**Two-axis welding positioner for robot cells**

**Who and why**
- Builders of robot welding cells, who sell to rail depots, municipal workshops and training centres. These buy by tender and ask for catalogue spares and simple repair.
- A floor-mounted turntable that tilts and turns a workpiece, so that the robot always welds in a good position.
- 120 a year.

**Work**
- Payload 250 kg with fixture, its centre up to 150 mm off the turning axis and 300 mm above the table. Any pose is held as long as a weld lasts.
- Tilt from level to upright within 4 s. One full turn each way at any tilt, within 5 s.
- Return to a taught point within 0.2 mm, 150 mm off the turning axis.
- Include a fixture plate that reaches at least 570 mm from the turning axis and swings clear of machine and floor.

**Fits**
- Table: four M12 on 150 mm and four on 300 mm circles, centring 80 H7, locating hole 12 H7 at 200 mm radius.
- Level table at most 800 mm high; turning axis 750 to 950 mm high when upright.
- Foot within 600 x 450 mm, on concrete, M16 anchors.
- At most 450 kg with fixture, for a 500 kg hoist.
- Robot cabinet: two servo axes, 400 V, 4 kW together; M23 plugs.
- Welding return 400 A, and 500 A at 60% duty, with none through bearings.

**Surroundings and service**
- Indoors, with spatter and grinding dust. Protective bonding to EN 60204-1.
- Whatever wears in the welding return is changed with the table on.

**Cost**
- Works cost 15,000 euros, without cabinet.

**Maker**
- A machine builder with machining, fabrication and paint shops, and suppliers of castings, forgings, gears, mouldings, heat treatment and drives.

---

**What the load asks**

The payload weighs 250 × 9.81 = 2,453 N. With the table upright and the load 150 mm off centre, the turning axis must hold 2,453 × 0.15 = 368 N m. A weld can last minutes, so this counts against continuous torque, not peak. The tilting axis depends on the layout.

**Tilting by swivelling about a leaning axis**

The obvious layout tilts the table about a horizontal axis. If that axis lies in the table's face, the tall load is √(150² + 300²) = 335 mm away and asks 822 N m. Raising the axis into the load cuts this, but needs towers beside the work, where the robot wants to be.

I lean the first axis 45 degrees instead. Half a turn about it takes the table from level to upright, and its drive stands behind and below the work. Gravity acts on this axis with only sin 45° of the weight.

The two axes cross 138 mm above the faceplate, near the middle of the 0 to 300 mm range of load heights. The greatest levers are then nearly equal: 0.707 × (150 + 138) = 204 mm for a flat load and 0.707 × (150 + 162) = 221 mm for a tall one. The tall load asks 2,453 × 0.707 × 0.221 = 383 N m. The flat load asks 353 N m, but the arm's own weight adds to it, for about 470 N m in all as an estimate.

With the faceplate at 710 mm, the crossing is at 848 mm, which is also the height of the upright turning axis.

**Swinging a long fixture past the drum**

The fixture plate is 730 x 365 x 10 mm and its far corner is 640 mm from the turning axis. The lowest it can reach is 848 − √(640² + 138²) = 193 mm above the floor, and the pedestal's flange ends at 118. The crossing lies 570 mm from the drum's upper edge. The corner therefore stays 570 − 0.707 × (640 + 138) = 20 mm above that edge, and outside the drum's wall. This sets the arm's length.

**Two drives**

| | Swivel | Table |
|---|---|---|
| Motor | 8 N m, 2.5 kW | 4.8 N m, 1.5 kW |
| Ratio | 161 | 141 |
| Torque at 80% | 1,030 N m | 541 N m |
| To hold | about 470 N m | 368 N m |
| Reducer rating | 1,225 N m | 780 N m |
| Speed used | 110°/s | 120°/s |

With ramps of 1 s, half a swivel takes 180/110 + 1 = 2.6 s and a full turn 360/120 + 1 = 4 s. For a load with a 0.3 m radius of gyration, the table's ramp adds 250 × (0.15² + 0.3²) × 2.1 = 59 N m, still within continuous torque. The swivel's adds 250 × (0.22² + 0.3²) × 1.9 = 66 N m, which leaves 1,030 − 470 − 66 = 494 N m to speed up the moving steel.

Cycloidal reducers suit the repeatability, and their own angular-contact bearings carry the arm, so no slewing ring is needed. The swivel's bearings lie 640 mm down the leaning axis from the crossing, which is 452 mm behind it horizontally, and the load is at most 221 mm ahead of it: 2,453 × 0.673 = 1,650 N m of tilt. Moving steel brings it to about 2,300. The table's bearings see 2,453 × √(0.379² + 0.15²) = 1,000 N m. I order at least 3,400 and 2,000 N m, for the supplier to confirm.

**Six cables across a half turn each way**

A hollow reducer could take the cables through the middle. But six cables make a bundle of about 30 mm, a 27 mm plug must pass beside them, and hollow reducers of that bore cost more. The cost aim decides for solid reducers and a rotary energy chain round them.

The chain is 74 mm wide on a radius of 181, between a core of 284 outside and a shell of 440 inside. That makes the drum 460 mm across. A bend radius of 90 is 8.2 diameters of the thickest cable. Chain, cable entry and glands all open, so a cable is changed with its plugs on.

**Welding current that must miss the bearings**

The table is live, so it is insulated from its steel hub by a 3 mm laminate hat and eight laminate sleeves. The sleeves also dowel it. At the 1,500 N m peak, each carries 1,500/(8 × 0.111) = 1.7 kN on 115 mm², or 15 MPa.

Current leaves through a brass ring under the table and four 20 mm copper-graphite brushes: 400 A over 12.6 cm² is 32 A/cm². Each brush sits in a brass cup that unscrews downward, so it is changed with the table on. Four 25 mm² leads return the current to two sockets on the foot.

The ring wears too, though far more slowly, and in one piece it would come off only with the table. So it is two halves, each on three screws. Once seal and brushes are off, the table turns each screw over a plugged hole in the head's floor, where the key goes in from below. The halves are 6 mm thick and would jam in a gap of 5 mm, which is enough for the seal. The gap above the head is therefore 10 mm, and they slide out sideways. The ring is 344 mm across and the head's opening 354, so a loose half could drop in. Strips 3 mm thick, laid across the head's rim before the last screw is out, carry it, and 3 + 6 = 9 mm still pass. A new seal strip goes on afterwards.

**Frame and arm from plate**

Castings would suit the drum and arm, but at 120 a year their patterns and the wait for changes weigh against the cost aim. I cut, bend, roll and weld plate: S355 where it is loaded or machined, S235 where it is rolled or bent. Each weldment is stress-relieved and then machined at its seats, so welding distortion doesn't reach the axes.

Two 20 mm cheeks run through slots in the drum's thin shell and butt against a 50 mm deck that carries the swivel drive. Beside the deck each cheek narrows to 75 mm. There the payload and about 170 kg of moving steel make 1,670 N m, and two sections of 20 × 75²/6 see 45 MPa, where S355 of this thickness yields at 345. Stiffness governs, not static strength; fatigue of the welds at the deck has to be worked out before release.

The arm is a closed box, 160 mm wide. Its shoes stand on two rails with T-slots, held by eight M12 studs, and two tenons guide them. A spindle shifts the arm 20 mm each way to trim the balance, worth 2,453 × 0.707 × 0.02 = 35 N m on the payload alone.

The foot plate is 520 x 380 mm. With the arm in mid-travel, the load can hang 471 mm ahead of the foot's middle, so the foot relies on its anchors. Even without the machine's own weight, each rear anchor sees only 2,453 × 0.281/(2 × 0.362) = 0.95 kN.

**Other processes**

Housings and hubs are turned, because their pilots set the alignment; so are the spindle and the brush cups. Table flange and faceplate are laser-cut, ground on both faces and milled. Laminate parts are turned or milled from stock, since 120 sets don't pay for moulds. Motors, reducers, seals, chain, brushes and connectors are catalogue parts, as the tenders ask.

**Putting it together and keeping it running**

The foot is anchored and the pedestal screwed and pinned to it. The swivel gearbox goes in from above and its motor from below. Cover, chain, hub and disc follow, then the arm, lowered by its M16 lifting eye. The table drive, brush holders, insulated table and fixture come last. The eye comes out before running, because the fixture sweeps 40 mm above the arm.

Grease enters each housing at its floor and shows at the output. The table drive's outlet is reached only with the fixture off, and the cable lugs only with the table off. I accept the first, since it isn't daily work; the second misses the brief.

**Check against the brief**

- Payload in any pose: met by continuous torque, rated at 1,000 and 540 N m against about 470 and 368. Bearing capacity to be confirmed.
- Tilt and turn: met, level to upright and 360 degrees each way.
- Times: 2.6 and 4 s by calculation; to be tested.
- Return within 0.2 mm: to be tested. The full load also moves the table point by an estimated 0.4 mm, so points are taught under load.
- Fixture: met, 640 mm reach, and at least 173 mm above the floor even with the arm shifted 20 mm.
- Table pattern: met, four M12 each on 150 and 300 mm circles, 80 H7 in the centre and 12 H7 at 200 mm radius.
- Heights: met, 710 and 848 mm, or 14 mm more or less with the arm shifted.
- Foot: met, 520 x 380 mm, M16 anchors.
- Mass: met by estimate, 371 kg with fixture; to be weighed.
- Supply and plugs: met, 400 V, 2.5 + 1.5 = 4 kW, M23.
- Welding return: four 125 A brushes give 500 A, and the table is insulated from its bearings. Heating to be tested.
- Spatter and dust: cable entry, drum cover and head seal are there; to be tested.
- Bonding: earth screw on the foot, and the arm through the table motor's earth core; to be tested. Unplugging that motor would break the arm's bond, which EN 60204-1 forbids, so the arm must get its own earth conductor; its room in the chain has to be worked out.
- Wearing parts with the table on: met for the brushes and for the brass ring, whose halves slide out under the table; how the brushes run over the splits has to be tested. Missed for the flexing welding leads, whose lugs lie under the table. Each lead must get an insulated joint that is reached from outside the arm, so that its flexing part comes off there; the joints' heating has to be tested, and the lead's way out of the cable entry, which the arm covers, worked out.
- Catalogue spares: met for drives, chain, brushes and connectors.
- Cost: not costed, so 15,000 euros isn't shown; the works cost has to be added up before release. Solid reducers, welded plate and catalogue parts serve it.

One weak spot remains: there are no hard stops. The controller's limits alone protect the energy chain. An overrun could tear the 400 V cable and leave the arm live, so a geared limit switch on the swivel must cut the torque without the controller; its trip angles have to be worked out.

The arm's earth conductor, the limit switch and the joints in the leads are not yet in the model. Release waits for all three, and for the fatigue of the deck's welds and the works cost.

design.py (build123d, millimetres) builds the pieces and their assembly, and ends with product, the parts list, where each made piece names the folder of its shop programs. Its other words: bodies: what moves as one, the first standing still; joins: how the copies of a body hold; joints: a tree, each at 0 in the pose drawn; couples: gears, screws, belts and cables; cables: drawn only; order: each copy with the way it comes from, and how far; show: about six seconds of the product at work; stands: false if it is held, hung or bolted down; mounted: what a wall, door or bench holds; carries: the load of its use; yearly: how many are made in a year; spec: the ratings, loads, sizes and flows of such a product; drives: what moves each axis; tools: tool points with their payload; unit: two parts of one bought reducer or screw. Part 1 of 4:

FILE: design.py
"""Two-axis orbital welding positioner for 250 kg, with its fixture plate."""

from math import asin, atan2, cos, degrees, pi, radians, sin, sqrt, tan
from types import SimpleNamespace

from build123d import *


# ---------------------------------------------------------------- axes
LEAN = 45  # axis 1, from upright toward the faceplate
TABLE_Y, TABLE_TOP = 250, 710  # axis 2, from the foot's middle; the faceplate's height
CROSSING = 138  # the axes meet this far above the faceplate
DRUM_SETBACK = 570  # from the crossing to the drum's upper edge
TABLE_ANGLE = 56  # the fixture's length, from x

# ---------------------------------------------------------------- threads and fits
PITCH = {3: 0.5, 5: 0.8, 6: 1, 8: 1.25, 10: 1.5, 12: 1.75, 16: 2, 20: 2.5}
TAP_DRILL = {3: 2.5, 5: 4.2, 6: 5, 8: 6.8, 10: 8.5, 12: 10.2, 16: 14, 20: 17.5}
CLEARANCE = {3: 3.4, 5: 5.5, 6: 6.6, 8: 9, 10: 11, 12: 13.5, 16: 18, 20: 22}
FINE = 1.5  # pitch of the connectors', the drum plug's and the floor plug's threads
PILOT_PLAY, RIM_PLAY = 0.04, 0.16  # off each spigot, and off a housing's pilot in a welded plate
LEAD_IN = 1
EDGE_BREAK = 0.5  # on the cut edges that a hand meets
WELD_GAP = 0.1  # where one plate stands inside another
SEAT, SEAT_ROOM = 1, 4  # faced off a welded plate under a bolted flange, and so much wider than it
DOWEL, DOWEL_L, DOWEL_SEAT, DOWEL_PRESS = 10, 18, 10, 0.02  # the hole that keeps a dowel is reamed or bored this much under; the dowel is pressed to its floor, and ends short of the other hole's
DIAMOND_SUNK, DIAMOND_LAND, DIAMOND_ANGLE = 1, 2.5, 60  # how far a diamond pin's head begins within its seat, the width of its two lands, and the angle between its flanks
RING_SEAL_T = 1  # copper sealing rings

# ---------------------------------------------------------------- bought: standoff, cable lug and ball plunger
STANDOFF_M = 6  # both threads, major diameter
STANDOFF_PITCH = 1  # thread pitch
STANDOFF_L = 40  # length of the hexagon, the height that it gives
STANDOFF_STUD = 10  # stud length
STANDOFF_AF = 10  # width across flats
STANDOFF_DEPTH = 12  # female thread depth
TERMINAL_HOLE = 10.5  # hole in the palm
TERMINAL_B = 18.5  # palm width
TERMINAL_T = 2.6  # palm thickness
TERMINAL_L = 46  # length overall
TERMINAL_TUBE = 12.4  # tube diameter
TERMINAL_INNER = 9.8  # tube bore
TERMINAL_BARREL = 18  # tube length for the crimp
PLUNGER_D = 8  # thread, M
PLUNGER_L = 16  # body length, without the nose
PLUNGER_NOSE = 4.5  # ball diameter
PLUNGER_S = 1.5  # stroke; the nose stands out as far
PLUNGER_SLOT = 1.2  # screwdriver slot's width
PLUNGER_DEEP = 1.5  # depth of the slot

# ---------------------------------------------------------------- foot
FOOT_W, FOOT_D, FOOT_T = 520, 380, 15
WAIST_W, WAIST_D, EAR_D, WAIST_R = 450, 124, 56, 40
ANCHOR_W, ANCHOR_D, ANCHOR_H = 464, 344, 36
HOOD_W, HOOD_D, HOOD_TOP, HOOD_T, HOOD_R = 410, 352, 98, 12, 24
END_INSET, END_T = 2, 15
POST_D, POST_THREAD, POST_BEVEL = 50, 32, 6
POST_H = HOOD_TOP - HOOD_T - FOOT_T
WELL_Y, WELL_W, WELL_D, WELL_R = -84, 96, 56, 10  # cable way through hood and flange
PANEL_W, PANEL_H, PANEL_T, PANEL_Z = 268, 60, 5, 50  # connector plate
PANEL_HOLE_W, PANEL_HOLE_H, PANEL_SCREWS = 232, 36, (252, 40)
SOCKET_PITCH, EARTH_SCREW_X = 38, 148
SOCKET_THREAD, SOCKET_FLAT, SOCKET_PLAY, SOCKET_REAR, SOCKET_NUT = 25, 11.5, 0.3, 18, (30, 4)  # fitted from behind, keyed by two flats
SOCKET_AT = [(k - 2.5) * SOCKET_PITCH for k in range(6)]

# ---------------------------------------------------------------- pedestal
FLANGE_D, FLANGE_T, FLANGE_Y, FLANGE_PCD = 330, 20, 20, 290
FLANGE_TOP = HOOD_TOP + FLANGE_T
FLANGE_SINK_D, FLANGE_SINK = 33, 10
FLANGE_WINDOW_R, FLANGE_WINDOW_Y, FLANGE_BOSS_R = 138, 12, 26
FOOT_DOWEL, FOOT_DOWEL_L, FOOT_DOWEL_AT = 12, 32, [(-146, -43), (146, -43)]  # spring pins
CHEEK_GAP, CHEEK_T, CHEEK_REAR, CHEEK_FRONT = 100, 20, -128, -8
FRONT_WEB_T, REAR_WEB_T = 10, 8
CHEEK_NOSE_Y, CHEEK_THROAT_Y = 150, 216  # on the drum: each cheek runs in through the shell, over the deck, and leaves the cables room under it
GUSSET_Y, GUSSET_L, GUSSET_H, GUSSET_T, GUSSET_ANGLE = -14, 56, 45, 12, 45

# ---------------------------------------------------------------- drum; z runs along axis 1 from its upper edge, y down its face
DRUM_D, DRUM_L, DRUM_T = 460, 204, 10
DRUM_PLUG, DRUM_PLUG_Z, DRUM_PLUG_L = 22, -71, 9  # closes an inspection hole for the energy chain, and ends within the wall
TICK_ANGLE, TICK_L, ENGRAVE_W, ENGRAVE_DEPTH = -20.5, 8, 0.3, 0.3
VERNIER_STEP = 0.8  # degrees
WINDOW_Z = (-186, -60)  # cable way from the pedestal, between the slots for the cheeks
DECK_D, DECK_T, DECK_TOP = DRUM_D - 2 * (DRUM_T + WELD_GAP), 50, -109
DECK_SECTOR, DECK_CHORD_Y, DECK_THREAD, DECK_RELIEF = (35, 145), 208, 22, 8  # the deck meets the shell on the pedestal's side only, and the chain has the drum's whole depth
DECK_HOLD = [(-136, 118), (136, 118)]  # for the jacks that steady the deck while its seat is machined
CORE_BORE, CORE_T, CORE_Z = 274, 5, (-197, -27)  # inner wall of the chain's trough
SHELF_T, RAMP_R, RAMP_FLAT, RAMP_L, RAMP_ANGLE = 5, (145, 215), 9, 20, 15  # carries the chain's upper run
STANDOFF_PCD, STANDOFF_COUNT, STANDOFF_THREAD = 240, 6, 12
COVER_D, COVER_T, COVER_GAP = DRUM_D - 2 * DRUM_T - 3, 5, 2  # the trough's floor
COVER_Z = DECK_TOP - DECK_T - STANDOFF_L - COVER_T
COVER_NOTCH_W, COVER_NOTCH_Y = 76, 104  # for the motor's plugs

# ---------------------------------------------------------------- energy chain of axis 1
SIGNAL_D, POWER_D, EARTH_D = 8, 11, 9.5
LOOP_D = (SIGNAL_D, EARTH_D, EARTH_D, POWER_D, EARTH_D, EARTH_D)  # from the inside; none bends under 7.5 diameters as the chain rolls
CHAIN_R, CHAIN_W, CHAIN_H, CHAIN_WALL, CHAIN_BAR = 181, 74, 21, 4, (10, 2.5)
CHAIN_BEND, CHAIN_PITCH_R, CHAIN_LINKS = 90, 171, 9  # so many links lie in the lower run, and in the bend
UPPER_LINKS = 13  # the upper run carries the cables as far as their turn toward the disc's slot, so that they stay clear of the shelf
CHAIN_END, BRACKET_SPAN, BRACKET_GRIP = 170, 13, 4  # degrees; each end bracket grips the cables at its tail
CHAIN_TURN = 265  # where the chain doubles back; that rolls 90 degrees each way over the range of axis 1
CHAIN_Z = (COVER_Z + COVER_T + CHAIN_H / 2, COVER_Z + COVER_T + CHAIN_H / 2 + 2 * CHAIN_BEND)
LINK_ANGLE = (CHAIN_TURN - CHAIN_END) / CHAIN_LINKS
UPPER_END = CHAIN_TURN - UPPER_LINKS * LINK_ANGLE
BRACKET_GAUGE, BRACKET_INSET = 32, 4  # between a bracket's two screws, and degrees from its joint
LOWER_BRACKET_SCREWS, UPPER_BRACKET_SCREWS = [[(r * cos(radians(a)), r * sin(radians(a))) for r in (CHAIN_R - BRACKET_GAUGE / 2, CHAIN_R + BRACKET_GAUGE / 2)]
                                              for a in (CHAIN_END - BRACKET_INSET, UPPER_END - BRACKET_INSET)]
LOOP_GAP = (CHAIN_W - 2 * CHAIN_WALL - sum(LOOP_D)) / (len(LOOP_D) + 1)
LOOP_LANE = [CHAIN_WALL - CHAIN_W / 2 + (k + 1) * LOOP_GAP + sum(LOOP_D[:k]) + d / 2 for k, d in enumerate(LOOP_D)]  # from the middle of chain, disc's slot and arm
FIXED_BEND = 3.1  # diameters, where a cable lies still

# ---------------------------------------------------------------- turning disc
DISC_Z, DISC_T = 2, 15
DISC_TOP = DISC_Z + DISC_T
DISC_SLOT_W, DISC_SLOT_D, DISC_SLOT_Y, DISC_SLOT_R = 70, 34, 95, 4  # an M23 plug passes
ENTRY_W, ENTRY_D, ENTRY_H, ENTRY_INSERT, ENTRY_Y = 80, 62, 20, 10, 87  # split cable entry, which shuts that slot against spatter
ENTRY_SCREWS = [(x, DISC_SLOT_Y + y) for x in (-30, 30) for y in (-24, 24)]
DISC_HOLD = [(-24, -150), (0, 180)]  # M6; hold the disc on its pillars for machining, and are then closed against spatter
HUB_D, HUB_FLAT, HUB_PILOT, HUB_PILOT_H = 250, 80, 100, 6
DISC_BORE, DISC_PILOT_H = 70, 9  # the pilot is bored only so deep, as the rails lie over it
HUB_SCREWS = [(112 * cos(radians(a)), 112 * sin(radians(a))) for a in (-32, 0, 32, 148, 180, 212)]
HUB_DOWEL_AT, HUB_SINK_D, HUB_SINK = (0, -100), 20, 13
OUTLET_ANGLE, OUTLET_R, OUTLET_D, OUTLET_Z, OUTLET_THREAD = 196, (62, 108), 6, 11, 10  # grease outlet of axis 1, from the carrier to a plug beside the rail
OUTLET_AT = [(r * cos(radians(OUTLET_ANGLE)), r * sin(radians(OUTLET_ANGLE))) for r in OUTLET_R]
OUTLET_WELL, OUTLET_RING, OUTLET_CORD, OUTLET_GROOVE = 20, 10, 2, 1.55
RAIL_W, RAIL_H, RAIL_L, RAIL_MITRE, RAIL_GAUGE = 35, 30, 441, 16, 125
RAIL_TOP = DISC_TOP + RAIL_H
SLOT_NECK, SLOT_W, SLOT_H, SLOT_DEPTH = 14, 23, 9, 23  # T-slot 14 to DIN 650
STRIP_W, STRIP_H, STRIP_NECK, STRIP_NECK_H, STRIP_END = 22, 8, 13.8, 6, 15  # section of a T-slot nut 14 to DIN 508
STUD_L, STUD_END = 47, 12  # DIN 938 M12 x 35, whose short thread ends within the strip
SCALE_ANGLE, SCALE_SPAN, SCALE_H, SCALE_T = -59.5, 12, 12, 1
SCALE_SCREW_ANGLE, SCALE_SCREW_THREAD, SCALE_TICKS, SCALE_TICK_L = 4.7, 7, 5, 6
SPINDLE, SPINDLE_Z, SPINDLE_TIP_Y = 16, 35, -216
SPINDLE_TIP, SPINDLE_TIP_D, SPINDLE_FLATS, SPINDLE_HEAD_D = 11, 12, 24, 27
SPINDLE_COLLAR_D, SPINDLE_FLANGE_T, SPINDLE_RELIEF_D, SPINDLE_RELIEF = 30, 3, 13, 4
LUG_Y, LUG_T, LUG_Z, LUG_W = -120, 25, 20, 44
SHIFT, STOP_THREAD = 20, 17  # the lug runs so far each way, from the spindle's collar to the washer on its end
SPINDLE_SHOULDER, SPINDLE_L = LUG_Y - SHIFT - SPINDLE_TIP_Y, LUG_Y + LUG_T + SHIFT - SPINDLE_TIP_Y
FORK_Y, FORK_W, FORK_H, FORK_T, FORK_SLOT, FORK_PLAY, FORK_LEAD = -187, 56, 36, 20, 18, 0.5, 3
SPINDLE_NECK = (FORK_Y - FORK_PLAY - SPINDLE_TIP_Y, FORK_Y + FORK_T + FORK_PLAY - SPINDLE_TIP_Y)

# ---------------------------------------------------------------- arm
ARM_W, ARM_TOP, SIDE_T = 160, 670, 12
BACK_T, BEND_R, CORNER_WELD = 8, 10, 6
BACK_W = ARM_W - 2 * CORNER_WELD  # leaves a corner on each side for the fillet
HEEL_Y, HEEL_NOTCH, HEEL_LIFT = -212, 9, 1  # on the drum
NOSE_Y, NOSE_ANGLE = 40, 45
EYE_Y, EYE, EYE_SEAT_D = -14, 16, 40  # takes a lifting eye DIN 580 M16, 700 kg
EYE_BOSS_D, EYE_BOSS_L, EYE_THREAD, EYE_HOLE = 50, 42, 30, EYE_SEAT_D + 4 * WELD_GAP
SHOE_W, SHOE_H, SHOE_FRONT, SHOE_SOLE = 45, 52, 125, 11
SHOE_REAR = HEEL_Y + BACK_T
RIB_T, RIB_PITCH, POCKET_DEPTH, POCKET_R = 13, 67, 36, 9
T_BOLT_Y = [-132 + k * RIB_PITCH for k in range(4)]
POCKET_Y = [T_BOLT_Y[0] - RIB_PITCH, *T_BOLT_Y]
CHANNEL_W = ARM_W - 2 * SHOE_W
ROOF_Z, ROOF_T, ROOF_REAR, ROOF_NOTCH_Y = RAIL_TOP + SHOE_H, 8, -196, 60
ROOF_TOP = ROOF_Z + ROOF_T
TENON_Y, TENON_H = ((-190, -155), (90, 120)), 4  # under the right shoe; they guide the arm in the slot of its rail
KNEE, KNEE_R, CHIN_ANGLE = (106, 509), 48, 11.5
CHIN_Y, SIDE_END_Y, SIDE_END_H = 345, 410, 14
SIDE_WINDOW = ((82, 0), (82, 28), (45, 47))  # room for the reducer housing: from axis 2, down from the head
BELLY_END_Y, BELLY_TONGUE, TONGUE_PLAY = 186, 50, 1
GLAND, GLAND_X, GLAND_Y = 32, 26, 155  # split glands, whose holes let an M23 plug through
HEAD_D, HEAD_Z, HEAD_H, HEAD_T = 370, 620, 47, 8  # ends level with the brush holders, so that the earth ring's halves slide out over it
FLOOR_D, FLOOR_T = HEAD_D - 2 * (HEAD_T + WELD_GAP), 15
FLOOR_TOP = HEAD_Z + FLOOR_T
FLOOR_SLOT_W, FLOOR_SLOT_D, FLOOR_SLOT_Y, FLOOR_SLOT_R, GROMMET_T = 80, 24, -143, 10, 2  # for the welding returns
FLOOR_PLUG, FLOOR_PLUG_L, FLOOR_PLUG_ANGLE = 16, 12, 45  # closes the hole through which a key reaches the earth ring's screws
LIP_SQUEEZE = 0.5  # the seal on the head's ring wipes the table flange
GAUGE_D, GAUGE_SLOT_L, GAUGE_R, GAUGE_ANGLE = 8, 10, 208, 180  # a pin of 8 h6 passes through the zero block into a radial slot of the table flange at the zero of axis 2
BLOCK_W, BLOCK_OUT, BLOCK_T, BLOCK_Z = 30, 38, 15, 650

# ---------------------------------------------------------------- table; x runs along the fixture
FACEPLATE_D, FACEPLATE_T = 450, 19
TABLE_FLANGE_D, TABLE_FLANGE_T = 460, 14
TABLE_Z = TABLE_TOP - FACEPLATE_T - TABLE_FLANGE_T
FIXING_PCD = (150, 300)
CENTRE_D, CENTRE_DEPTH, LOCATOR_D, LOCATOR_L, LOCATOR_X, CAP_D, CAP_L = 80, 6, 12, 20, 200, 20, 8
FACE_PCD, FACE_SCREWS, FACE_SINK_D, FACE_SINK, FACE_DOWEL_PCD, FACE_DOWEL_ANGLE = 230, 8, 18, 11, 380, 45
FACE_DOWEL_DEPTH = (DOWEL_SEAT, DOWEL_SEAT + 0.5)  # blind in flange and faceplate, so the dowels stay in when the table tips
CROWN_D, CROWN_T, BRIM_D, BRIM_T, BRIM_BORE, CROWN_PILOT_H = 180, 12, 246, 14, 164, 3  # the table's steel hub, a hat over the reducer
INSULATOR_T, INSULATOR_HOLE, SLEEVE_ROOM = 3, 18, 0.5
TABLE_BORE = CROWN_D + 2 * INSULATOR_T
# Eight fitted sleeves dowel the table to its hub: 1500 N m shear them with 15 MPa. Each screw is set to 12 kN on a spring washer, which puts 41 MPa on the collar
TABLE_PCD, TABLE_SCREWS, SLEEVE_HOLE, SLEEVE_SEAT, SLEEVE_COLLAR, SLEEVE_SINK_D, SLEEVE_SINK = 222, 8, 16, 4, 29, 30, 6
HUB_HEAD_ROOM, TABLE_HEAD_ROOM = (24, 11), (SLEEVE_SINK_D, 15)  # pockets under the faceplate, across and deep
COLLAR_T, BUSH_PLAY = 2, 0.1
TAB_ANGLE, TAB_L, TAB_OUT, TAB_T, TAB_Z = -135, 66, 17, 4, 697
RING_OD, RING_ID, RING_T, RING_PCD, RING_SCREWS, RING_SINK_D, RING_SUNK = 344, 262, 6, 328, 6, 11.2, 0.3
RING_ENDS = (-29.8, 149.8)  # degrees; the ring is two halves, about 1 apart
FIXTURE_L, FIXTURE_W, FIXTURE_T, FIXTURE_CORNER = 730, 365, 10, (-128, -146)
FIXTURE_BOLTS = [(0, FIXING_PCD[1] / 2), (0, -FIXING_PCD[0] / 2)]
FIXTURE_HOLE = 11
SPIGOT_D, SPIGOT_DEPTH = 30, 7  # blind seats under the fixture, for its centring plug and its dowel
FIXTURE_HOLES = [(571, y) for y in (61, 29, -22, -67, -115)] + [(x, -115) for x in (531, 482, 415)]

# ---------------------------------------------------------------- earth brushes; x runs from the terminal to the brushes
BRUSH_R, BRUSH_ANGLE, BRUSH_D, BRUSH_L = 145, 80, 20, 20  # four of them carry 400 A at 32 A/cm2
HOLDER_X, HOLDER_W, HOLDER_H, HOLDER_LEDGE = (-12, 110), 30, 29, 13
BRUSH_X, TOWER_L, HOLDER_SCREW_X, HOLDER_MID, LUG_ANGLE = (44, 74), 60, (18, 100), 52, 25
TOWER_X = sum(BRUSH_X) / 2
BRUSH_BORE, CONTACT_D, CONTACT_T, CONTACT_STUD = 20.1, 19, 2, 15  # the braid ends in a contact whose stud is bolted to the cup
CUP_THREAD, CUP_PITCH, CUP_COLLAR_D, CUP_COLLAR_T = 24, 1, 27, 12  # each brush screws out downward in its cup, with the table on
CUP_RELIEF_D, CUP_RELIEF, CUP_FLOOR, CUP_FLATS, CUP_FLATS_H = 22.6, 2, -9, 17, 4
CUP_END = -CUP_COLLAR_T - CUP_FLATS_H
PAD_T, PAD_RIM, PAD_R = 3, (3, 5), 10
PAD_SLOT_W, FLOOR_CUP_SLOT_W, LINER_PLAY, LINER_H = 28, 36, 0.6, 22  # each pad lines its slot in the floor, and reaches down past the live cups
BUSH_HOLE, BUSH_COLLAR = 9, 13
SPRING_D, SPRING_WIRE, SPRING_FREE = 16, 1.2, 44  # 22 N, and 15 N after 8 of wear
BRUSH_SEAT = FLOOR_TOP + PAD_T + CUP_FLOOR
SPRING_L = TABLE_Z - RING_T - BRUSH_L - BRUSH_SEAT - CONTACT_T

# ---------------------------------------------------------------- drives: cycloidal reducer, housing and servo motor
CASE_SCREWS, CASE_THREAD, HOUSING_SCREWS, HOUSING_FLOOR = 16, 19, 12, 20
MOTOR_PILOT, MOTOR_FLANGE, MOTOR_SCREW, MOTOR_THREAD = 110, 10, 8, 12.5
GREASE_GAP, GREASE_PLUG, GREASE_PITCH = 3, 10, 1  # grease goes in at the lowest point of each housing, through the reducer, and out by its hub
SEAL_LEAD = (1.6, 5)  # the taper on each input gear that opens the seal's lip
SEAL_W, SEAL_SEAT, SEAL_SHOULDER = 7, 7.5, 3
CORD, GROOVE_DEPTH = 3, 2.3  # O-rings
MOTOR_PILOT_H, MOTOR_RECESS, OUTPUT_PILOT_H = 3.5, 4, 4
SUN_TOP, SUN_W, END_SCREW_L = -12, 10, 60
MOTOR_CAP, SOCKET_X, SOCKET_OUT, SOCKET_RISE, PLUG_L = 32, 20, 21, 22, 52


def drive(**sizes):
    """One size of drive. z = 0 is the reducer's output face, and the motor hangs below."""
    d = SimpleNamespace(**sizes)
    d.seat_z = -d.front - d.flange_t
    d.floor_z = -d.length - GREASE_GAP
    d.motor_z = d.floor_z - HOUSING_FLOOR
    d.bore = d.seal_d + 2
    d.output_screws = [(d.output_pcd / 2 * cos(radians(a + b)), d.output_pcd / 2 * sin(radians(a + b))) for a in (30, 150, 270) for b in (-14, 14)]
    d.dowel_at = (0, -d.crank_r - 2)
    d.output_d = d.spigot - 24
    d.inlet = (0, d.port_r)
    return d


SWIVEL = drive(
    ratio=161, spigot=186, case_d=221, case_pcd=204, case_screw=10, case_screw_l=45, length=80, front=25, flange_t=30,  # reducer
    output_pcd=126, output_screw=12, crank_r=40, planet_d=64, output_ring=50, spigot_ring=180, seal_d=40, seal_od=62,
    body_d=224, rim_d=268, rim_pcd=246, rim_z=-86, rim_t=13, rim_screw=10, pilot_d=200, port_r=82, outlets=OUTLET_AT[:1],  # housing
    square=130, flat=78, motor_l=191, motor_pcd=145, plate_angle=0, plate_z=-100,
    shaft_d=24, shaft_l=50, key=(8, 7, 32), key_depth=4, journal=30, journal_od=62)
TURN = drive(
    ratio=141, spigot=160, case_d=189, case_pcd=174, case_screw=8, case_screw_l=40, length=74, front=24, flange_t=26,  # reducer
    output_pcd=110, output_screw=10, crank_r=34, planet_d=53, output_ring=45, spigot_ring=154, seal_d=35, seal_od=52,
    body_d=191, rim_d=246, rim_pcd=228, rim_z=-40, rim_t=12, rim_screw=8, pilot_d=206, port_r=69, outlets=[],  # housing
    square=120, flat=72, motor_l=220, motor_pcd=130, plate_angle=270, plate_z=-92,
    shaft_d=19, shaft_l=40, key=(6, 6, 25), key_depth=3.5, journal=25, journal_od=52)
TURN_PAD_D, TURN_CONE = 156, 15
SWIVEL_Z = DECK_TOP - SEAT - SWIVEL.rim_z
HUB_T = DISC_Z + SEAT - SWIVEL_Z

# ---------------------------------------------------------------- frames
DRUM = Pos(0, TABLE_Y, TABLE_TOP + CROSSING) * Rot(-LEAN, 0, 0) * Pos(0, 0, -DRUM_SETBACK)
DRIVE_1 = DRUM * Pos(0, 0, SWIVEL_Z)
MOTOR_1 = DRIVE_1 * Pos(0, 0, SWIVEL.motor_z)
HEAD = Pos(0, TABLE_Y, 0)
DRIVE_2 = HEAD * Pos(0, 0, TABLE_Z - INSULATOR_T)
MOTOR_2 = DRIVE_2 * Pos(0, 0, TURN.motor_z) * Rot(0, 0, 180)
TABLE = HEAD * Rot(0, 0, TABLE_ANGLE)
OUTPUT_2 = DRIVE_2 * Rot(0, 0, TABLE_ANGLE)
PEDESTAL = Pos(0, FLANGE_Y, HOOD_TOP)
FLIP = Rot(180, 0, 0)
ON, UNDER = (Align.CENTER, Align.CENTER, Align.MIN), (Align.CENTER, Align.CENTER, Align.MAX)


def at(frame, x=0, y=0, z=0):
    return (frame * Pos(x, y, z)).position


def side_view(y, z):
    """A point of the drum's frame, as the product's y and z."""
    p = at(DRUM, 0, y, z)
    return Vector(p.Y, p.Z)


def slope(angle):
    return Vector(cos(radians(angle)), sin(radians(angle)))


def ring(pcd, count, start=0):
    return [(pcd / 2 * cos(radians(start + 360 * k / count)), pcd / 2 * sin(radians(start + 360 * k / count))) for k in range(count)]


def corners(width, depth):
    return [(sx * width / 2, sy * depth / 2) for sx, sy in ((1, 1), (-1, 1), (-1, -1), (1, -1))]


def upright(x):
    """Stands a plate that is drawn in side view across the product, from x toward +x."""
    return Plane.YZ.offset(x).location


def holes(points, d, top, depth):
    with Locations(*[(x, y, top) for x, y in points]):
        Cylinder(d / 2, depth, align=UNDER, mode=Mode.SUBTRACT)


def drilled_depth(size, thread):
    return thread + 1.6 * PITCH[size]


def tapped(points, size, top, thread):
    """Blind threads, with the drilled hole that runs on under the tap."""
    holes(points, size, top, thread)
    holes(points, TAP_DRILL[size], top, drilled_depth(size, thread))


def turned(profile, mode=Mode.ADD, angles=(0, 360)):
    with BuildSketch(Plane.XZ.rotated((0, 0, angles[0]))) as section:
        Polygon(*profile, align=None)
    revolve(section.sketch, Axis.Z, angles[1] - angles[0], mode=mode)


def tube(outer, inner, z0, z1, mode=Mode.ADD, angles=(0, 360)):
    turned([(inner / 2, z0), (outer / 2, z0), (outer / 2, z1), (inner / 2, z1)], mode, angles)


def bent_strip(outside, t, r):
    """The section of a strip whose outer face runs clockwise through these corners."""
    with BuildSketch(mode=Mode.PRIVATE) as strip:
        with BuildLine():
            FilletPolyline(*outside, radius=r + t)
            offset(amount=t, side=Side.RIGHT)
        make_face()
    return strip.sketch


def case_screws(d):
    return ring(d.case_pcd, CASE_SCREWS, 180 / CASE_SCREWS)


def rim_screws(d):
    return ring(d.rim_pcd, HOUSING_SCREWS, 180 / HOUSING_SCREWS)


def motor_screws(d):
    return ring(d.motor_pcd, 4, 45)


FLANGE_SCREWS = ring(FLANGE_PCD, 4, 45)
POSTS = [(x, y + FLANGE_Y) for x, y in FLANGE_SCREWS]
HOOD_DOWELS = [(x, y + FLANGE_Y) for x, y in FOOT_DOWEL_AT]
STANDOFFS = ring(STANDOFF_PCD, STANDOFF_COUNT)
FIXING_HOLES = [p for pcd in FIXING_PCD for p in ring(pcd, 4)]
FACE_SCREW_AT, FACE_DOWEL_AT = ring(FACE_PCD, FACE_SCREWS), ring(FACE_DOWEL_PCD, 2, FACE_DOWEL_ANGLE)
TABLE_SCREW_AT, GAUGE_AT = ring(TABLE_PCD, TABLE_SCREWS, 180 / TABLE_SCREWS), ring(2 * GAUGE_R, 1, GAUGE_ANGLE - TABLE_ANGLE)
RING_SCREW_AT, FLOOR_PLUG_AT = ring(RING_PCD, RING_SCREWS), ring(RING_PCD, 1, FLOOR_PLUG_ANGLE)
HOLDERS = [Rot(0, 0, -90 + way * BRUSH_ANGLE) * Pos(BRUSH_R, -way * HOLDER_MID) * Rot(0, 0, way * 90) for way in (-1, 1)]
HOLDER_SCREWS = [tuple(at(holder, x))[:2] for holder in HOLDERS for x in HOLDER_SCREW_X]
SCALE_SCREWS = [SCALE_ANGLE + way * SCALE_SCREW_ANGLE for way in (-1, 1)]


# ================================================================ foot
def make_foot_plate():
    ear, half = FOOT_D / 2 - EAR_D, FOOT_W / 2
    edge = [(half, -FOOT_D / 2), (half, -ear), (WAIST_W / 2, -WAIST_D / 2), (WAIST_W / 2, WAIST_D / 2), (half, ear), (half, FOOT_D / 2)]
    with BuildPart() as plate:
        with BuildSketch() as outline:
            Polygon(*edge, *[(-x, -y) for x, y in edge], align=None)
            fillet(outline.vertices().filter_by_position(Axis.Y, -ear - 1, ear + 1), WAIST_R)
            fillet(outline.vertices().group_by(Axis.Y)[0] + outline.vertices().group_by(Axis.Y)[-1], 3)
        extrude(amount=FOOT_T)
        chamfer(plate.edges().group_by(Axis.Z)[-1], EDGE_BREAK)
        holes(corners(ANCHOR_W, ANCHOR_D), CLEARANCE[16], FOOT_T, FOOT_T)
    return plate.part


HOOD_CORNERS = [(-HOOD_D / 2, 0), (-HOOD_D / 2, HOOD_TOP - FOOT_T), (HOOD_D / 2, HOOD_TOP - FOOT_T), (HOOD_D / 2, 0)]


def make_foot_hood():
    top = HOOD_TOP - FOOT_T
    with BuildPart() as hood:
        with BuildSketch(Plane.YZ):
            add(bent_strip(HOOD_CORNERS, HOOD_T, HOOD_R))
        extrude(amount=HOOD_W / 2, both=True)
        chamfer(hood.edges().filter_by(Plane.YZ), EDGE_BREAK)
        with BuildSketch(Plane.XY.offset(top)), Locations((0, WELL_Y)):
            RectangleRounded(WELL_W, WELL_D, WELL_R)
        extrude(amount=-HOOD_T, mode=Mode.SUBTRACT)
        holes(POSTS, CLEARANCE[20], top, HOOD_T)
        holes(HOOD_DOWELS, FOOT_DOWEL, top, HOOD_T)
    return hood.part


def make_foot_end():
    with BuildPart() as end:
        with BuildSketch() as outline:
            Rectangle(HOOD_D - 2 * HOOD_T - 2 * WELD_GAP, POST_H, align=(Align.CENTER, Align.MIN))
            fillet(outline.vertices().group_by(Axis.Y)[-1], HOOD_R)
        extrude(amount=END_T)
    return end.part


PANEL_HOLES = [(x, y + PANEL_Z - FOOT_T) for x, y in corners(*PANEL_SCREWS)]
EARTH_HOLE = (-EARTH_SCREW_X, PANEL_Z - FOOT_T)


def make_connector_end():
    with BuildPart() as end:
        add(make_foot_end())
        with BuildSketch(), Locations((0, PANEL_Z - FOOT_T)):
            RectangleRounded(PANEL_HOLE_W, PANEL_HOLE_H, 10)
        extrude(amount=END_T, mode=Mode.SUBTRACT)
        holes(PANEL_HOLES, 5, END_T, END_T)
        holes([EARTH_HOLE], 6, END_T, END_T)
    return end.part


def make_foot_post():
    with BuildPart() as post:
        Cylinder(POST_D / 2, POST_H, align=ON)
        chamfer(post.edges().sort_by(Axis.Z)[-1], POST_BEVEL)
        tapped([(0, 0)], 20, POST_H, POST_THREAD)
    return post.part


def make_connector_plate():
    with BuildPart() as plate:
        with BuildSketch():
            RectangleRounded(PANEL_W, PANEL_H, 5)
        extrude(amount=PANEL_T)
        holes(corners(*PANEL_SCREWS), CLEARANCE[5], PANEL_T, PANEL_T)
        with BuildSketch():
            with Locations(*[(x, 0) for x in SOCKET_AT]):
                Circle((SOCKET_THREAD + SOCKET_PLAY) / 2)
            Rectangle(PANEL_W, 2 * SOCKET_FLAT + SOCKET_PLAY, mode=Mode.INTERSECT)
        extrude(amount=PANEL_T, mode=Mode.SUBTRACT)
    return plate.part


# ================================================================ pedestal and drum
def make_pedestal_flange():
    with BuildPart() as flange:
        Cylinder(FLANGE_D / 2, FLANGE_T, align=ON)
        with BuildSketch() as window:
            Circle(FLANGE_WINDOW_R)
            with Locations((0, FLANGE_WINDOW_Y)):
                Rectangle(FLANGE_D, FLANGE_D, align=(Align.CENTER, Align.MIN), mode=Mode.INTERSECT)
            with Locations(*FLANGE_SCREWS[:2]):
                Circle(FLANGE_BOSS_R, mode=Mode.SUBTRACT)
            fillet([v for v in window.vertices() if abs(v.X) > 1], 15)
            with Locations((0, WELL_Y - FLANGE_Y)):
                RectangleRounded(WELL_W, WELL_D, WELL_R)
        extrude(amount=FLANGE_T, mode=Mode.SUBTRACT)
        holes(FLANGE_SCREWS, CLEARANCE[20], FLANGE_T, FLANGE_T)
        holes(FLANGE_SCREWS, FLANGE_SINK_D, FLANGE_T, FLANGE_SINK)
        chamfer(flange.edges().group_by(Axis.Z)[-1] + flange.faces().sort_by(Axis.Z)[0].outer_wire().edges(), EDGE_BREAK)
        holes(FOOT_DOWEL_AT, FOOT_DOWEL, FLANGE_T, FLANGE_T)
    return flange.part


def under_drum(x, y):
    """How far the drum's wall lies above the flange."""
    p = side_view(sqrt((DRUM_D / 2) ** 2 - x**2), 0)
    return p.Y + (y - p.X) / tan(radians(LEAN)) - FLANGE_TOP


def make_cheek():
    wall, low, top, under = sqrt((DRUM_D / 2) ** 2 - (CHEEK_GAP / 2) ** 2) + WELD_GAP, WINDOW_Z[0] + WELD_GAP, CORE_Z[1], DECK_TOP - DECK_T
    inside = [(CHEEK_NOSE_Y, top), (CHEEK_NOSE_Y, DECK_TOP), (DECK_CHORD_Y, DECK_TOP), (DECK_CHORD_Y, under), (CHEEK_THROAT_Y, under - 8), (CHEEK_THROAT_Y, low), (wall, low)]
    inside = [side_view(*p) - Vector(0, FLANGE_TOP) for p in inside]
    front = inside[0] + slope(-LEAN) * ((CHEEK_FRONT - inside[0].X) / cos(radians(LEAN)))
    rear = inside[-1] + slope(90 - LEAN) * ((CHEEK_REAR - inside[-1].X) / sin(radians(LEAN)))
    with BuildPart() as cheek:
        with BuildSketch():
            Polygon((CHEEK_REAR, 0), (CHEEK_FRONT, 0), front, *inside, rear, align=None)
        extrude(amount=CHEEK_T)
    return cheek.part


def saddle(y, t):
    half = CHEEK_GAP / 2
    top = [(x, under_drum(x, y) - WELD_GAP) for x in (half, 0, -half)]
    with BuildPart() as web:
        with BuildSketch():
            with BuildLine():
                Polyline(top[2], (-half, 0), (half, 0), top[0])
                ThreePointArc(*top)
            make_face()
        extrude(amount=t)
    return web.part


def make_front_web():
    return saddle(CHEEK_FRONT - FRONT_WEB_T, FRONT_WEB_T)


def make_rear_web():
    return saddle(CHEEK_REAR, REAR_WEB_T)


def make_gusset():
    with BuildPart() as gusset:
        with BuildSketch():
            Polygon((0, 0), (GUSSET_L, 0), (GUSSET_L, 6), (6, GUSSET_H), (0, GUSSET_H), align=None)
        extrude(amount=GUSSET_T)
    return gusset.part


SLOT_ANGLES = (degrees(asin((CHEEK_GAP / 2 - WELD_GAP) / (DRUM_D / 2))), degrees(asin((CHEEK_GAP / 2 + CHEEK_T + WELD_GAP) / (DRUM_D / 2 - DRUM_T))))
SHELL_CUTS = [((90 - SLOT_ANGLES[1], 90 + SLOT_ANGLES[1]), WINDOW_Z[1]),
              *[(sorted(90 + way * a for a in SLOT_ANGLES), CORE_Z[1] + WELD_GAP) for way in (-1, 1)]]  # the window and the cheeks' slots: angles and upper edge


def scale_ticks(step=1):
    return [step * (k - (SCALE_TICKS - 1) / 2) for k in range(SCALE_TICKS)]


def drum_ticks():
    """One tick meets the scale at +39 degrees; a vernier meets it with the table level, at the zero of axis 1."""
    return [TICK_ANGLE, *[SCALE_ANGLE + a for a in scale_ticks(VERNIER_STEP)]]


def make_drum_shell():
    r = DRUM_D / 2
    with BuildPart() as shell:
        tube(DRUM_D, DRUM_D - 2 * DRUM_T, -DRUM_L, 0)
        chamfer(shell.edges().filter_by(GeomType.CIRCLE), EDGE_BREAK)
        for angles, top in SHELL_CUTS:
            tube(DRUM_D + 2, DRUM_D - 2 * DRUM_T - 2, WINDOW_Z[0], top, Mode.SUBTRACT, angles)
        with Locations(Pos(0, -r, DRUM_PLUG_Z) * Rot(90, 0, 0)):
            Cylinder(DRUM_PLUG / 2, 3 * DRUM_T, mode=Mode.SUBTRACT)
        with Locations(*[Rot(0, 0, a) * Pos(r, 0, 0) for a in drum_ticks()]):
            Box(2 * ENGRAVE_DEPTH, ENGRAVE_W, TICK_L, align=UNDER, mode=Mode.SUBTRACT)
    return shell.part


def housing_seat(d, top, t):
    """The faced seat and the bore for a reducer housing."""
    holes([(0, 0)], d.rim_d + SEAT_ROOM, top, SEAT)
    r = d.pilot_d / 2
    turned([(0, 0), (r, 0), (r, t - SEAT - LEAD_IN), (r + LEAD_IN, t - SEAT), (0, t - SEAT)], Mode.SUBTRACT)


def make_drum_deck():
    with BuildPart() as deck:
        tube(CORE_BORE - 2 * WELD_GAP, 0, 0, DECK_T)
        tube(DECK_D, CORE_BORE / 2, 0, DECK_T, angles=DECK_SECTOR)
        with Locations((0, DECK_CHORD_Y)):  # butts against the cheeks
            Box(DECK_D, DECK_D, DECK_T, align=(Align.CENTER, Align.MIN, Align.MIN), mode=Mode.SUBTRACT)
        holes([ring(CORE_BORE, 1, a)[0] for a in DECK_SECTOR], DECK_RELIEF, DECK_T, DECK_T)  # clears the inside corners for the core
        holes(DECK_HOLD, CLEARANCE[8], DECK_T, DECK_T)
        housing_seat(SWIVEL, DECK_T, DECK_T)
        tapped(rim_screws(SWIVEL), SWIVEL.rim_screw, DECK_T - SEAT, DECK_THREAD)
        with Locations(FLIP):
            tapped(STANDOFFS, 6, 0, STANDOFF_THREAD)
    return deck.part


CORE_NOTCH = (DECK_SECTOR[0] - 0.1, DECK_SECTOR[1] + 0.1)


def make_drum_core():
    with BuildPart() as core:
        tube(CORE_BORE + 2 * CORE_T, CORE_BORE, *CORE_Z)
        tube(DRUM_D, CORE_BORE / 2, CORE_Z[0], DECK_TOP, Mode.SUBTRACT, CORE_NOTCH)
    return core.part


def ramp_corners():
    """The upper face of a ramp, outward from the shelf's end."""
    knee = Vector(RAMP_FLAT, SHELF_T)
    return [Vector(0, SHELF_T), knee, knee + slope(-RAMP_ANGLE) * RAMP_L]


def make_chain_shelf():
    with BuildPart() as shelf:
        tube(DECK_D, CORE_BORE, 0, SHELF_T, angles=DECK_SECTOR)
        with BuildSketch(Plane.YZ.rotated((0, 0, DECK_SECTOR[1])).offset(RAMP_R[0])):
            add(bent_strip(ramp_corners(), SHELF_T, SHELF_T))
        ramp = extrude(amount=RAMP_R[1] - RAMP_R[0])
        mirror(ramp, Plane.YZ)
    return shelf.part


def make_drum_cover():
    with BuildPart() as cover:
        with BuildSketch():
            Circle(COVER_D / 2)
            RectangleRounded(SWIVEL.square + 2 * COVER_GAP, SWIVEL.square + 2 * COVER_GAP, 4, mode=Mode.SUBTRACT)
            RectangleRounded(COVER_NOTCH_W, COVER_NOTCH_Y, 12, align=(Align.CENTER, Align.MIN), mode=Mode.SUBTRACT)
        extrude(amount=COVER_T)
        chamfer(cover.edges().group_by(Axis.Z)[0], EDGE_BREAK)
        holes(STANDOFFS, CLEARANCE[6], COVER_T, COVER_T)
        holes(LOWER_BRACKET_SCREWS, CLEARANCE[5], COVER_T, COVER_T)
    return cover.part


# ================================================================ bought: rotary energy chain
def chain_joints():
    """Angle about axis 1, height and tilt of each joint: out along the cover, up the bend, and back under the disc."""
    lower = [(CHAIN_END + k * LINK_ANGLE, CHAIN_Z[0], 0) for k in range(CHAIN_LINKS + 1)]
    bend = [(CHAIN_TURN + degrees(CHAIN_BEND * sin(radians(a)) / CHAIN_PITCH_R), CHAIN_Z[0] + CHAIN_BEND * (1 - cos(radians(a))), a)
            for a in [180 * k / CHAIN_LINKS for k in range(1, CHAIN_LINKS)]]
    upper = [(CHAIN_TURN - k * LINK_ANGLE, CHAIN_Z[1], 180) for k in range(UPPER_LINKS + 1)]
    return lower + bend + upper


def energy_chain(keep):
    joints = [Rot(0, 0, angle) * Pos(CHAIN_R, 0, z) * Rot(tilt, 0, 0) for angle, z, tilt in chain_joints()]
    inner_w, inner_h = CHAIN_W - 2 * CHAIN_WALL, CHAIN_H - 2 * CHAIN_WALL
    floors = (CHAIN_Z[0] - inner_h / 2, CHAIN_Z[1] + CHAIN_H / 2)
    with BuildPart() as chain:
        for way in (-1, 1):  # side plates
            with BuildSketch(*[Plane(joint * Pos(way * (CHAIN_W - CHAIN_WALL) / 2, 0, 0) * Rot(90, 0, 0)) for joint in joints]):
                Rectangle(CHAIN_WALL, CHAIN_H)
            loft(ruled=True)
        with Locations(*[joint * Pos(0, 0, way * (inner_h + CHAIN_BAR[1]) / 2) for joint in joints[1:-1] for way in (-1, 1)]):  # cross bars, which snap open
            Box(CHAIN_W - CHAIN_WALL, *CHAIN_BAR)
        for z, floor, end, screws in zip(CHAIN_Z, floors, (CHAIN_END, UPPER_END), (LOWER_BRACKET_SCREWS, UPPER_BRACKET_SCREWS)):  # end brackets
            tail = end - BRACKET_SPAN
            with BuildSketch(Plane.XZ.rotated((0, 0, tail))), Locations((CHAIN_R, z)):
                Rectangle(CHAIN_W, CHAIN_H)
                for lane, d in zip(LOOP_LANE, LOOP_D):
                    with Locations((lane, 0)):
                        Circle(d / 2, mode=Mode.SUBTRACT)
            revolve(axis=Axis.Z, revolution_arc=BRACKET_SPAN)
            tube(2 * CHAIN_R + inner_w, 2 * CHAIN_R - inner_w, z - inner_h / 2, z + inner_h / 2, Mode.SUBTRACT, (tail + BRACKET_GRIP, end))
            holes(screws, 5, floor, CHAIN_WALL)
        split(bisect_by=Plane.XY.offset(CHAIN_Z[1] - CHAIN_H / 2 - (1 if keep == Keep.TOP else 1.5)), keep=keep)
    return chain.part


def make_chain_fixed_run():
    return energy_chain(Keep.BOTTOM)


def make_chain_moving_run():
    return energy_chain(Keep.TOP)


# ================================================================ reducer housings
def housing_inside(d):
    """From the seat face inward and down to the motor's face."""
    c, bore, seal, pilot = LEAD_IN, d.spigot / 2, d.seal_od / 2, MOTOR_PILOT / 2
    shoulder = d.floor_z - SEAL_SEAT
    return [(bore + c, d.seat_z), (bore, d.seat_z - 2 * c), (bore, d.floor_z), (seal + c / 2, d.floor_z), (seal, d.floor_z - c), (seal, shoulder),
            (seal - SEAL_SHOULDER, shoulder), (seal - SEAL_SHOULDER, d.motor_z + MOTOR_RECESS), (pilot, d.motor_z + MOTOR_RECESS),
            (pilot, d.motor_z + c / 2), (pilot + c / 2, d.motor_z)]


def housing_rim(d):
    c, rim, top = LEAD_IN, d.rim_d / 2, d.rim_z + d.rim_t
    return [((d.pilot_d - RIM_PLAY) / 2, d.rim_z), (rim - c, d.rim_z), (rim, d.rim_z + c), (rim, top - c), (rim - c, top), (d.body_d / 2, top)]


def reducer_housing(d, outside):
    with BuildPart() as housing:
        turned(housing_inside(d) + outside)
        tapped(case_screws(d), d.case_screw, d.seat_z, CASE_THREAD)
        holes(rim_screws(d), CLEARANCE[d.rim_screw], d.rim_z + d.rim_t, d.rim_t)
        holes([d.inlet], GREASE_PLUG, d.floor_z, HOUSING_FLOOR)
        with Locations(Pos(0, 0, d.motor_z) * FLIP):
            tapped(motor_screws(d), MOTOR_SCREW, 0, MOTOR_THREAD)
    return housing.part


def swivel_outside():
    d, c = SWIVEL, LEAD_IN
    pilot, body = (d.pilot_d - RIM_PLAY) / 2, d.body_d / 2
    return [(pilot - c, d.motor_z), (pilot, d.motor_z + c), *housing_rim(d), (body, d.seat_z - c), (body - c, d.seat_z)]


def table_outside():
    d = TURN
    return [(TURN_PAD_D / 2, d.motor_z), ((d.pilot_d - RIM_PLAY) / 2, d.motor_z + TURN_CONE), *housing_rim(d), (d.body_d / 2, d.seat_z)]


def make_swivel_housing():
    return reducer_housing(SWIVEL, swivel_outside())


def make_table_housing():
    return reducer_housing(TURN, table_outside())


# ================================================================ turning disc
def piloted_disc(d, t, low, high, high_h):
    """A disc from z = 0 to t with a chamfered pilot on each face."""
    c, low, high = LEAD_IN / 2, (low - PILOT_PLAY) / 2, (high - PILOT_PLAY) / 2
    return [(0, -OUTPUT_PILOT_H), (low - c, -OUTPUT_PILOT_H), (low, c - OUTPUT_PILOT_H), (low, 0), (d / 2 - c, 0), (d / 2, c), (d / 2, t - c), (d / 2 - c, t),
            (high, t), (high, t + high_h - c), (high - c, t + high_h), (0, t + high_h)]


HUB = piloted_disc(HUB_D, HUB_T, SWIVEL.bore, HUB_PILOT, HUB_PILOT_H)
OUTLET_MOUTH = Rot(0, 0, OUTLET_ANGLE) * Pos(HUB_D / 2, 0, OUTLET_Z) * Rot(0, 90, 0)
OUTLET_L = HUB_D / 2 - OUTLET_R[0] + OUTLET_D


def make_output_hub():
    with BuildPart() as hub:
        turned(HUB)
        with Locations((0, HUB_FLAT, 0)):  # the cables pass this flat
            Box(HUB_D, HUB_D, HUB_T, align=(Align.CENTER, Align.MIN, Align.MIN), mode=Mode.SUBTRACT)
        holes(SWIVEL.output_screws, CLEARANCE[12], HUB_T, HUB_T)
        holes(SWIVEL.output_screws, HUB_SINK_D, HUB_T, HUB_SINK)
        holes(HUB_SCREWS, 12, HUB_T, HUB_T)
        holes([HUB_DOWEL_AT], DOWEL - DOWEL_PRESS, HUB_T, DOWEL_SEAT)
        holes([SWIVEL.dowel_at], DOWEL - DOWEL_PRESS, DOWEL_SEAT, DOWEL_SEAT)
        holes(OUTLET_AT[:1], OUTLET_D, OUTLET_Z, OUTLET_Z)  # grease rises from the carrier, runs out along a plugged cross hole, and up to the outlet
        for mouth, depth in ((OUTLET_MOUTH, OUTLET_L), (Pos(*OUTLET_AT[1], HUB_T), HUB_T - OUTLET_Z)):
            with Locations(mouth):
                holes([(0, 0)], GREASE_PLUG, 0, OUTLET_THREAD)
                holes([(0, 0)], GREASE_PLUG - GREASE_PITCH, 0, depth)
    return hub.part

def make_turning_disc():
    r = HUB_PILOT / 2
    with BuildPart() as disc:
        with BuildSketch():
            Circle(DRUM_D / 2)
            with Locations((0, DISC_SLOT_Y)):
                RectangleRounded(DISC_SLOT_W, DISC_SLOT_D, DISC_SLOT_R, mode=Mode.SUBTRACT)
        extrude(amount=DISC_T)
        chamfer(disc.edges().filter_by(GeomType.CIRCLE).group_by(SortBy.RADIUS)[-1], EDGE_BREAK)
        turned([(0, 0), ((HUB_D + SEAT_ROOM) / 2, 0), ((HUB_D + SEAT_ROOM) / 2, SEAT), (r + LEAD_IN, SEAT), (r, SEAT + LEAD_IN), (r, DISC_PILOT_H), (0, DISC_PILOT_H)], Mode.SUBTRACT)
        holes([(0, 0)], DISC_BORE, DISC_T, DISC_T)
        holes(HUB_SCREWS, CLEARANCE[12], DISC_T, DISC_T)
        holes([HUB_DOWEL_AT], DOWEL, DISC_T, DISC_T)
        holes(DISC_HOLD, 6, DISC_T, DISC_T)
        holes(ENTRY_SCREWS, 5, DISC_T, DISC_T)
        holes(UPPER_BRACKET_SCREWS, CLEARANCE[5], DISC_T, DISC_T)
        holes(OUTLET_AT[1:], OUTLET_WELL, DISC_T, DISC_T)
        with Locations(*[Rot(0, 0, a) * Pos(DRUM_D / 2, 0, DISC_T / 2) * Rot(0, 90, 0) for a in SCALE_SCREWS]):
            tapped([(0, 0)], 3, 0, SCALE_SCREW_THREAD)
    return disc.part


def make_rail():
    with BuildPart() as rail:
        with BuildSketch():
            Trapezoid(RAIL_L + RAIL_W * tan(radians(RAIL_MITRE)), RAIL_W, 90 - RAIL_MITRE, rotation=-90)  # the ends follow the disc's rim
        extrude(amount=RAIL_H)
        with Locations((0, 0, RAIL_H - SLOT_DEPTH)):
            Box(SLOT_NECK, DRUM_D, SLOT_DEPTH, align=ON, mode=Mode.SUBTRACT)
            Box(SLOT_W, DRUM_D, SLOT_H, align=ON, mode=Mode.SUBTRACT)
        ends = [edge for k in (0, -1) for edge in rail.faces().filter_by(lambda face: face.normal_at().Y ** 2 > 0.5).sort_by(Axis.Y)[k].edges().sort_by(Axis.Z)[1:]]
        chamfer(rail.edges().group_by(Axis.Z)[-1] + ends, EDGE_BREAK)
    return rail.part


STRIP_Y = sum(T_BOLT_Y) / len(T_BOLT_Y)
STRIP_L, STRIP_STUDS = T_BOLT_Y[-1] - T_BOLT_Y[0] + 2 * STRIP_END, [(0, y - STRIP_Y) for y in T_BOLT_Y]


def make_slot_strip():
    """Carries the four studs of one shoe, and a ball plunger that keeps it from sliding; z = 0 bears on the slot's lips"""
    with BuildPart() as strip:
        Box(STRIP_W, STRIP_L, STRIP_H, align=UNDER)
        Box(STRIP_NECK, STRIP_L, STRIP_NECK_H, align=ON)
        holes(STRIP_STUDS, 12, STRIP_NECK_H, STRIP_NECK_H + STRIP_H)
        holes([(0, 0)], PLUNGER_D, STRIP_NECK_H, STRIP_NECK_H + STRIP_H)
    return strip.part


def make_zero_scale():
    r = DRUM_D / 2
    with BuildPart() as scale:
        with BuildSketch(Plane.XZ.rotated((0, 0, -SCALE_SPAN / 2))), Locations((r + SCALE_T / 2, 0)):
            Rectangle(SCALE_T, SCALE_H)
        revolve(axis=Axis.Z, revolution_arc=SCALE_SPAN)
        with Locations(*[Rot(0, 0, a - SCALE_ANGLE) * Pos(r, 0, 0) * Rot(0, 90, 0) for a in SCALE_SCREWS]):
            Cylinder(CLEARANCE[3] / 2, 4 * SCALE_T, mode=Mode.SUBTRACT)
        with Locations(*[Rot(0, 0, a) * Pos(r + SCALE_T, 0, -SCALE_H / 2) for a in scale_ticks()]):
            Box(2 * ENGRAVE_DEPTH, ENGRAVE_W / 2, SCALE_TICK_L, align=ON, mode=Mode.SUBTRACT)
    return scale.part


def make_spindle_fork():
    with BuildPart() as fork:
        with BuildSketch() as outline:
            Rectangle(FORK_W, FORK_H, align=(Align.CENTER, Align.MIN))
            with Locations((0, SPINDLE_Z - DISC_TOP + FORK_H / 2)):
                SlotCenterToCenter(FORK_H, FORK_SLOT, rotation=90, mode=Mode.SUBTRACT)
            chamfer(outline.vertices().group_by(Axis.Y)[-1].sort_by(Axis.X)[1:3], FORK_LEAD)
        extrude(amount=FORK_T)
    return fork.part


def spindle_profile():
    """From the outer end: tip, head and flange, the neck that lies in the fork, collar, and the thread in the lug."""
    r, tip, head, relief, collar, c = SPINDLE / 2, SPINDLE_TIP_D / 2, SPINDLE_HEAD_D / 2, SPINDLE_RELIEF_D / 2, SPINDLE_COLLAR_D / 2, 1.5
    front, back = SPINDLE_NECK
    flange, shoulder = front - SPINDLE_FLANGE_T, SPINDLE_SHOULDER
    return [(0, 0), (tip - 0.5, 0), (tip, 0.5), (tip, SPINDLE_TIP), (head - c, SPINDLE_TIP), (head, SPINDLE_TIP + c), (head, flange), (collar, flange), (collar, front), (r, front),
            (r, back), (collar, back), (collar, shoulder), (relief, shoulder), (relief, shoulder + SPINDLE_RELIEF), (r, shoulder + SPINDLE_RELIEF),
            (r, SPINDLE_L - c), (r - c, SPINDLE_L), (0, SPINDLE_L)]


def make_spindle():
    with BuildPart() as spindle:
        turned(spindle_profile())
        with BuildSketch():
            Circle(SPINDLE_COLLAR_D / 2)
            RegularPolygon(SPINDLE_FLATS / 2, 6, major_radius=False, mode=Mode.SUBTRACT)
        extrude(amount=SPINDLE_NECK[0] - SPINDLE_FLANGE_T, mode=Mode.SUBTRACT)
        tapped([(0, 0)], 8, SPINDLE_L, STOP_THREAD)
    return spindle.part


# ================================================================ arm
def shoe_bolts(way):
    return [(-way * (ARM_W - RAIL_GAUGE) / 2, y) for y in T_BOLT_Y]


def arm_shoe(way):
    """z = 0 is the sole and x = 0 the outer face; way is 1 on the right."""
    with BuildPart() as shoe:
        with Locations((-way * SHOE_W / 2, (SHOE_REAR + SHOE_FRONT) / 2, 0)):
            Box(SHOE_W, SHOE_FRONT - SHOE_REAR, SHOE_H, align=ON)
        with BuildSketch(Plane.XY.offset(SHOE_SOLE)), Locations(*[(0, y) for y in POCKET_Y]):
            RectangleRounded(2 * POCKET_DEPTH, RIB_PITCH - RIB_T, POCKET_R)
        extrude(amount=SHOE_H, mode=Mode.SUBTRACT)
        chamfer(shoe.faces().sort_by(Axis.X, reverse=way > 0)[0].edges(), EDGE_BREAK)
        with Locations(*[Pos(x, y, 0) * FLIP for x, y in shoe_bolts(way)]):
            CounterSinkHole(CLEARANCE[12] / 2, CLEARANCE[12] / 2 + LEAD_IN, SHOE_SOLE, 90)
    return shoe.part


TENON_X, TENON_W = (RAIL_GAUGE - ARM_W) / 2, SLOT_NECK - PILOT_PLAY


def make_right_shoe():
    with BuildPart() as shoe:
        add(arm_shoe(1))
        for rear, front in TENON_Y:
            with Locations((TENON_X, (rear + front) / 2, 0)):
                Box(TENON_W, front - rear, TENON_H, align=UNDER)
        chamfer(shoe.edges().group_by(Axis.Z)[0], LEAD_IN)
    return shoe.part


def make_left_shoe():
    return arm_shoe(-1)


def make_shoe_roof():
    with BuildPart() as roof:
        with BuildSketch():
            with Locations((0, ROOF_REAR)):
                Rectangle(ARM_W, SHOE_FRONT - ROOF_REAR, align=(Align.CENTER, Align.MIN))
            with Locations((0, ROOF_NOTCH_Y)):
                RectangleRounded(CHANNEL_W, ARM_W, 10, align=(Align.CENTER, Align.MIN), mode=Mode.SUBTRACT)
        extrude(amount=ROOF_T)
        chamfer(roof.edges().filter_by(Plane.XY), EDGE_BREAK)
    return roof.part


def make_spindle_lug():
    with BuildPart() as lug:
        with BuildSketch(), Locations((0, ROOF_Z - SPINDLE_Z)):  # narrow where it stands out of the soles, so that their cutter passes
            Rectangle(CHANNEL_W, SHOE_H - SEAT_ROOM, align=(Align.CENTER, Align.MAX))
            Rectangle(LUG_W, ROOF_Z - LUG_Z, align=(Align.CENTER, Align.MAX))
        extrude(amount=LUG_T)
        holes([(0, 0)], SPINDLE, LUG_T, LUG_T)
    return lug.part


def at_height(point, way, z):
    return point + way * ((z - point.Y) / way.Y)


UP_DRUM, NOSE_WAY, CHIN_WAY = slope(90 - LEAN), slope(-NOSE_ANGLE), slope(CHIN_ANGLE)
TOE = side_view(SHOE_FRONT, ROOF_TOP)
SHIN_WAY = (Vector(KNEE) - TOE).normalized()


def chin(y):
    return Vector(KNEE) + CHIN_WAY * ((y - KNEE[0]) / CHIN_WAY.X)


def nose_length(x):
    """From the nose's corner to the head's ring."""
    return (TABLE_Y - sqrt((HEAD_D / 2) ** 2 - x**2) - NOSE_Y) / NOSE_WAY.X - WELD_GAP


def back_corners():
    heel = side_view(HEEL_Y, RAIL_TOP + HEEL_LIFT)
    nose = Vector(NOSE_Y, ARM_TOP)
    return [heel, at_height(heel, UP_DRUM, ARM_TOP), nose, nose + NOSE_WAY * nose_length(BACK_W / 2)]


def belly_corners():
    return [chin(BELLY_END_Y), Vector(KNEE), TOE - SHIN_WAY * BELLY_TONGUE]


def gland_places():
    """Where the power and the signal cable of axis 2 leave the belly; z points out."""
    return [Pos(x, *tuple(chin(GLAND_Y))[:2]) * Rot(180 + CHIN_ANGLE, 0, 0) for x in (GLAND_X, -GLAND_X)]
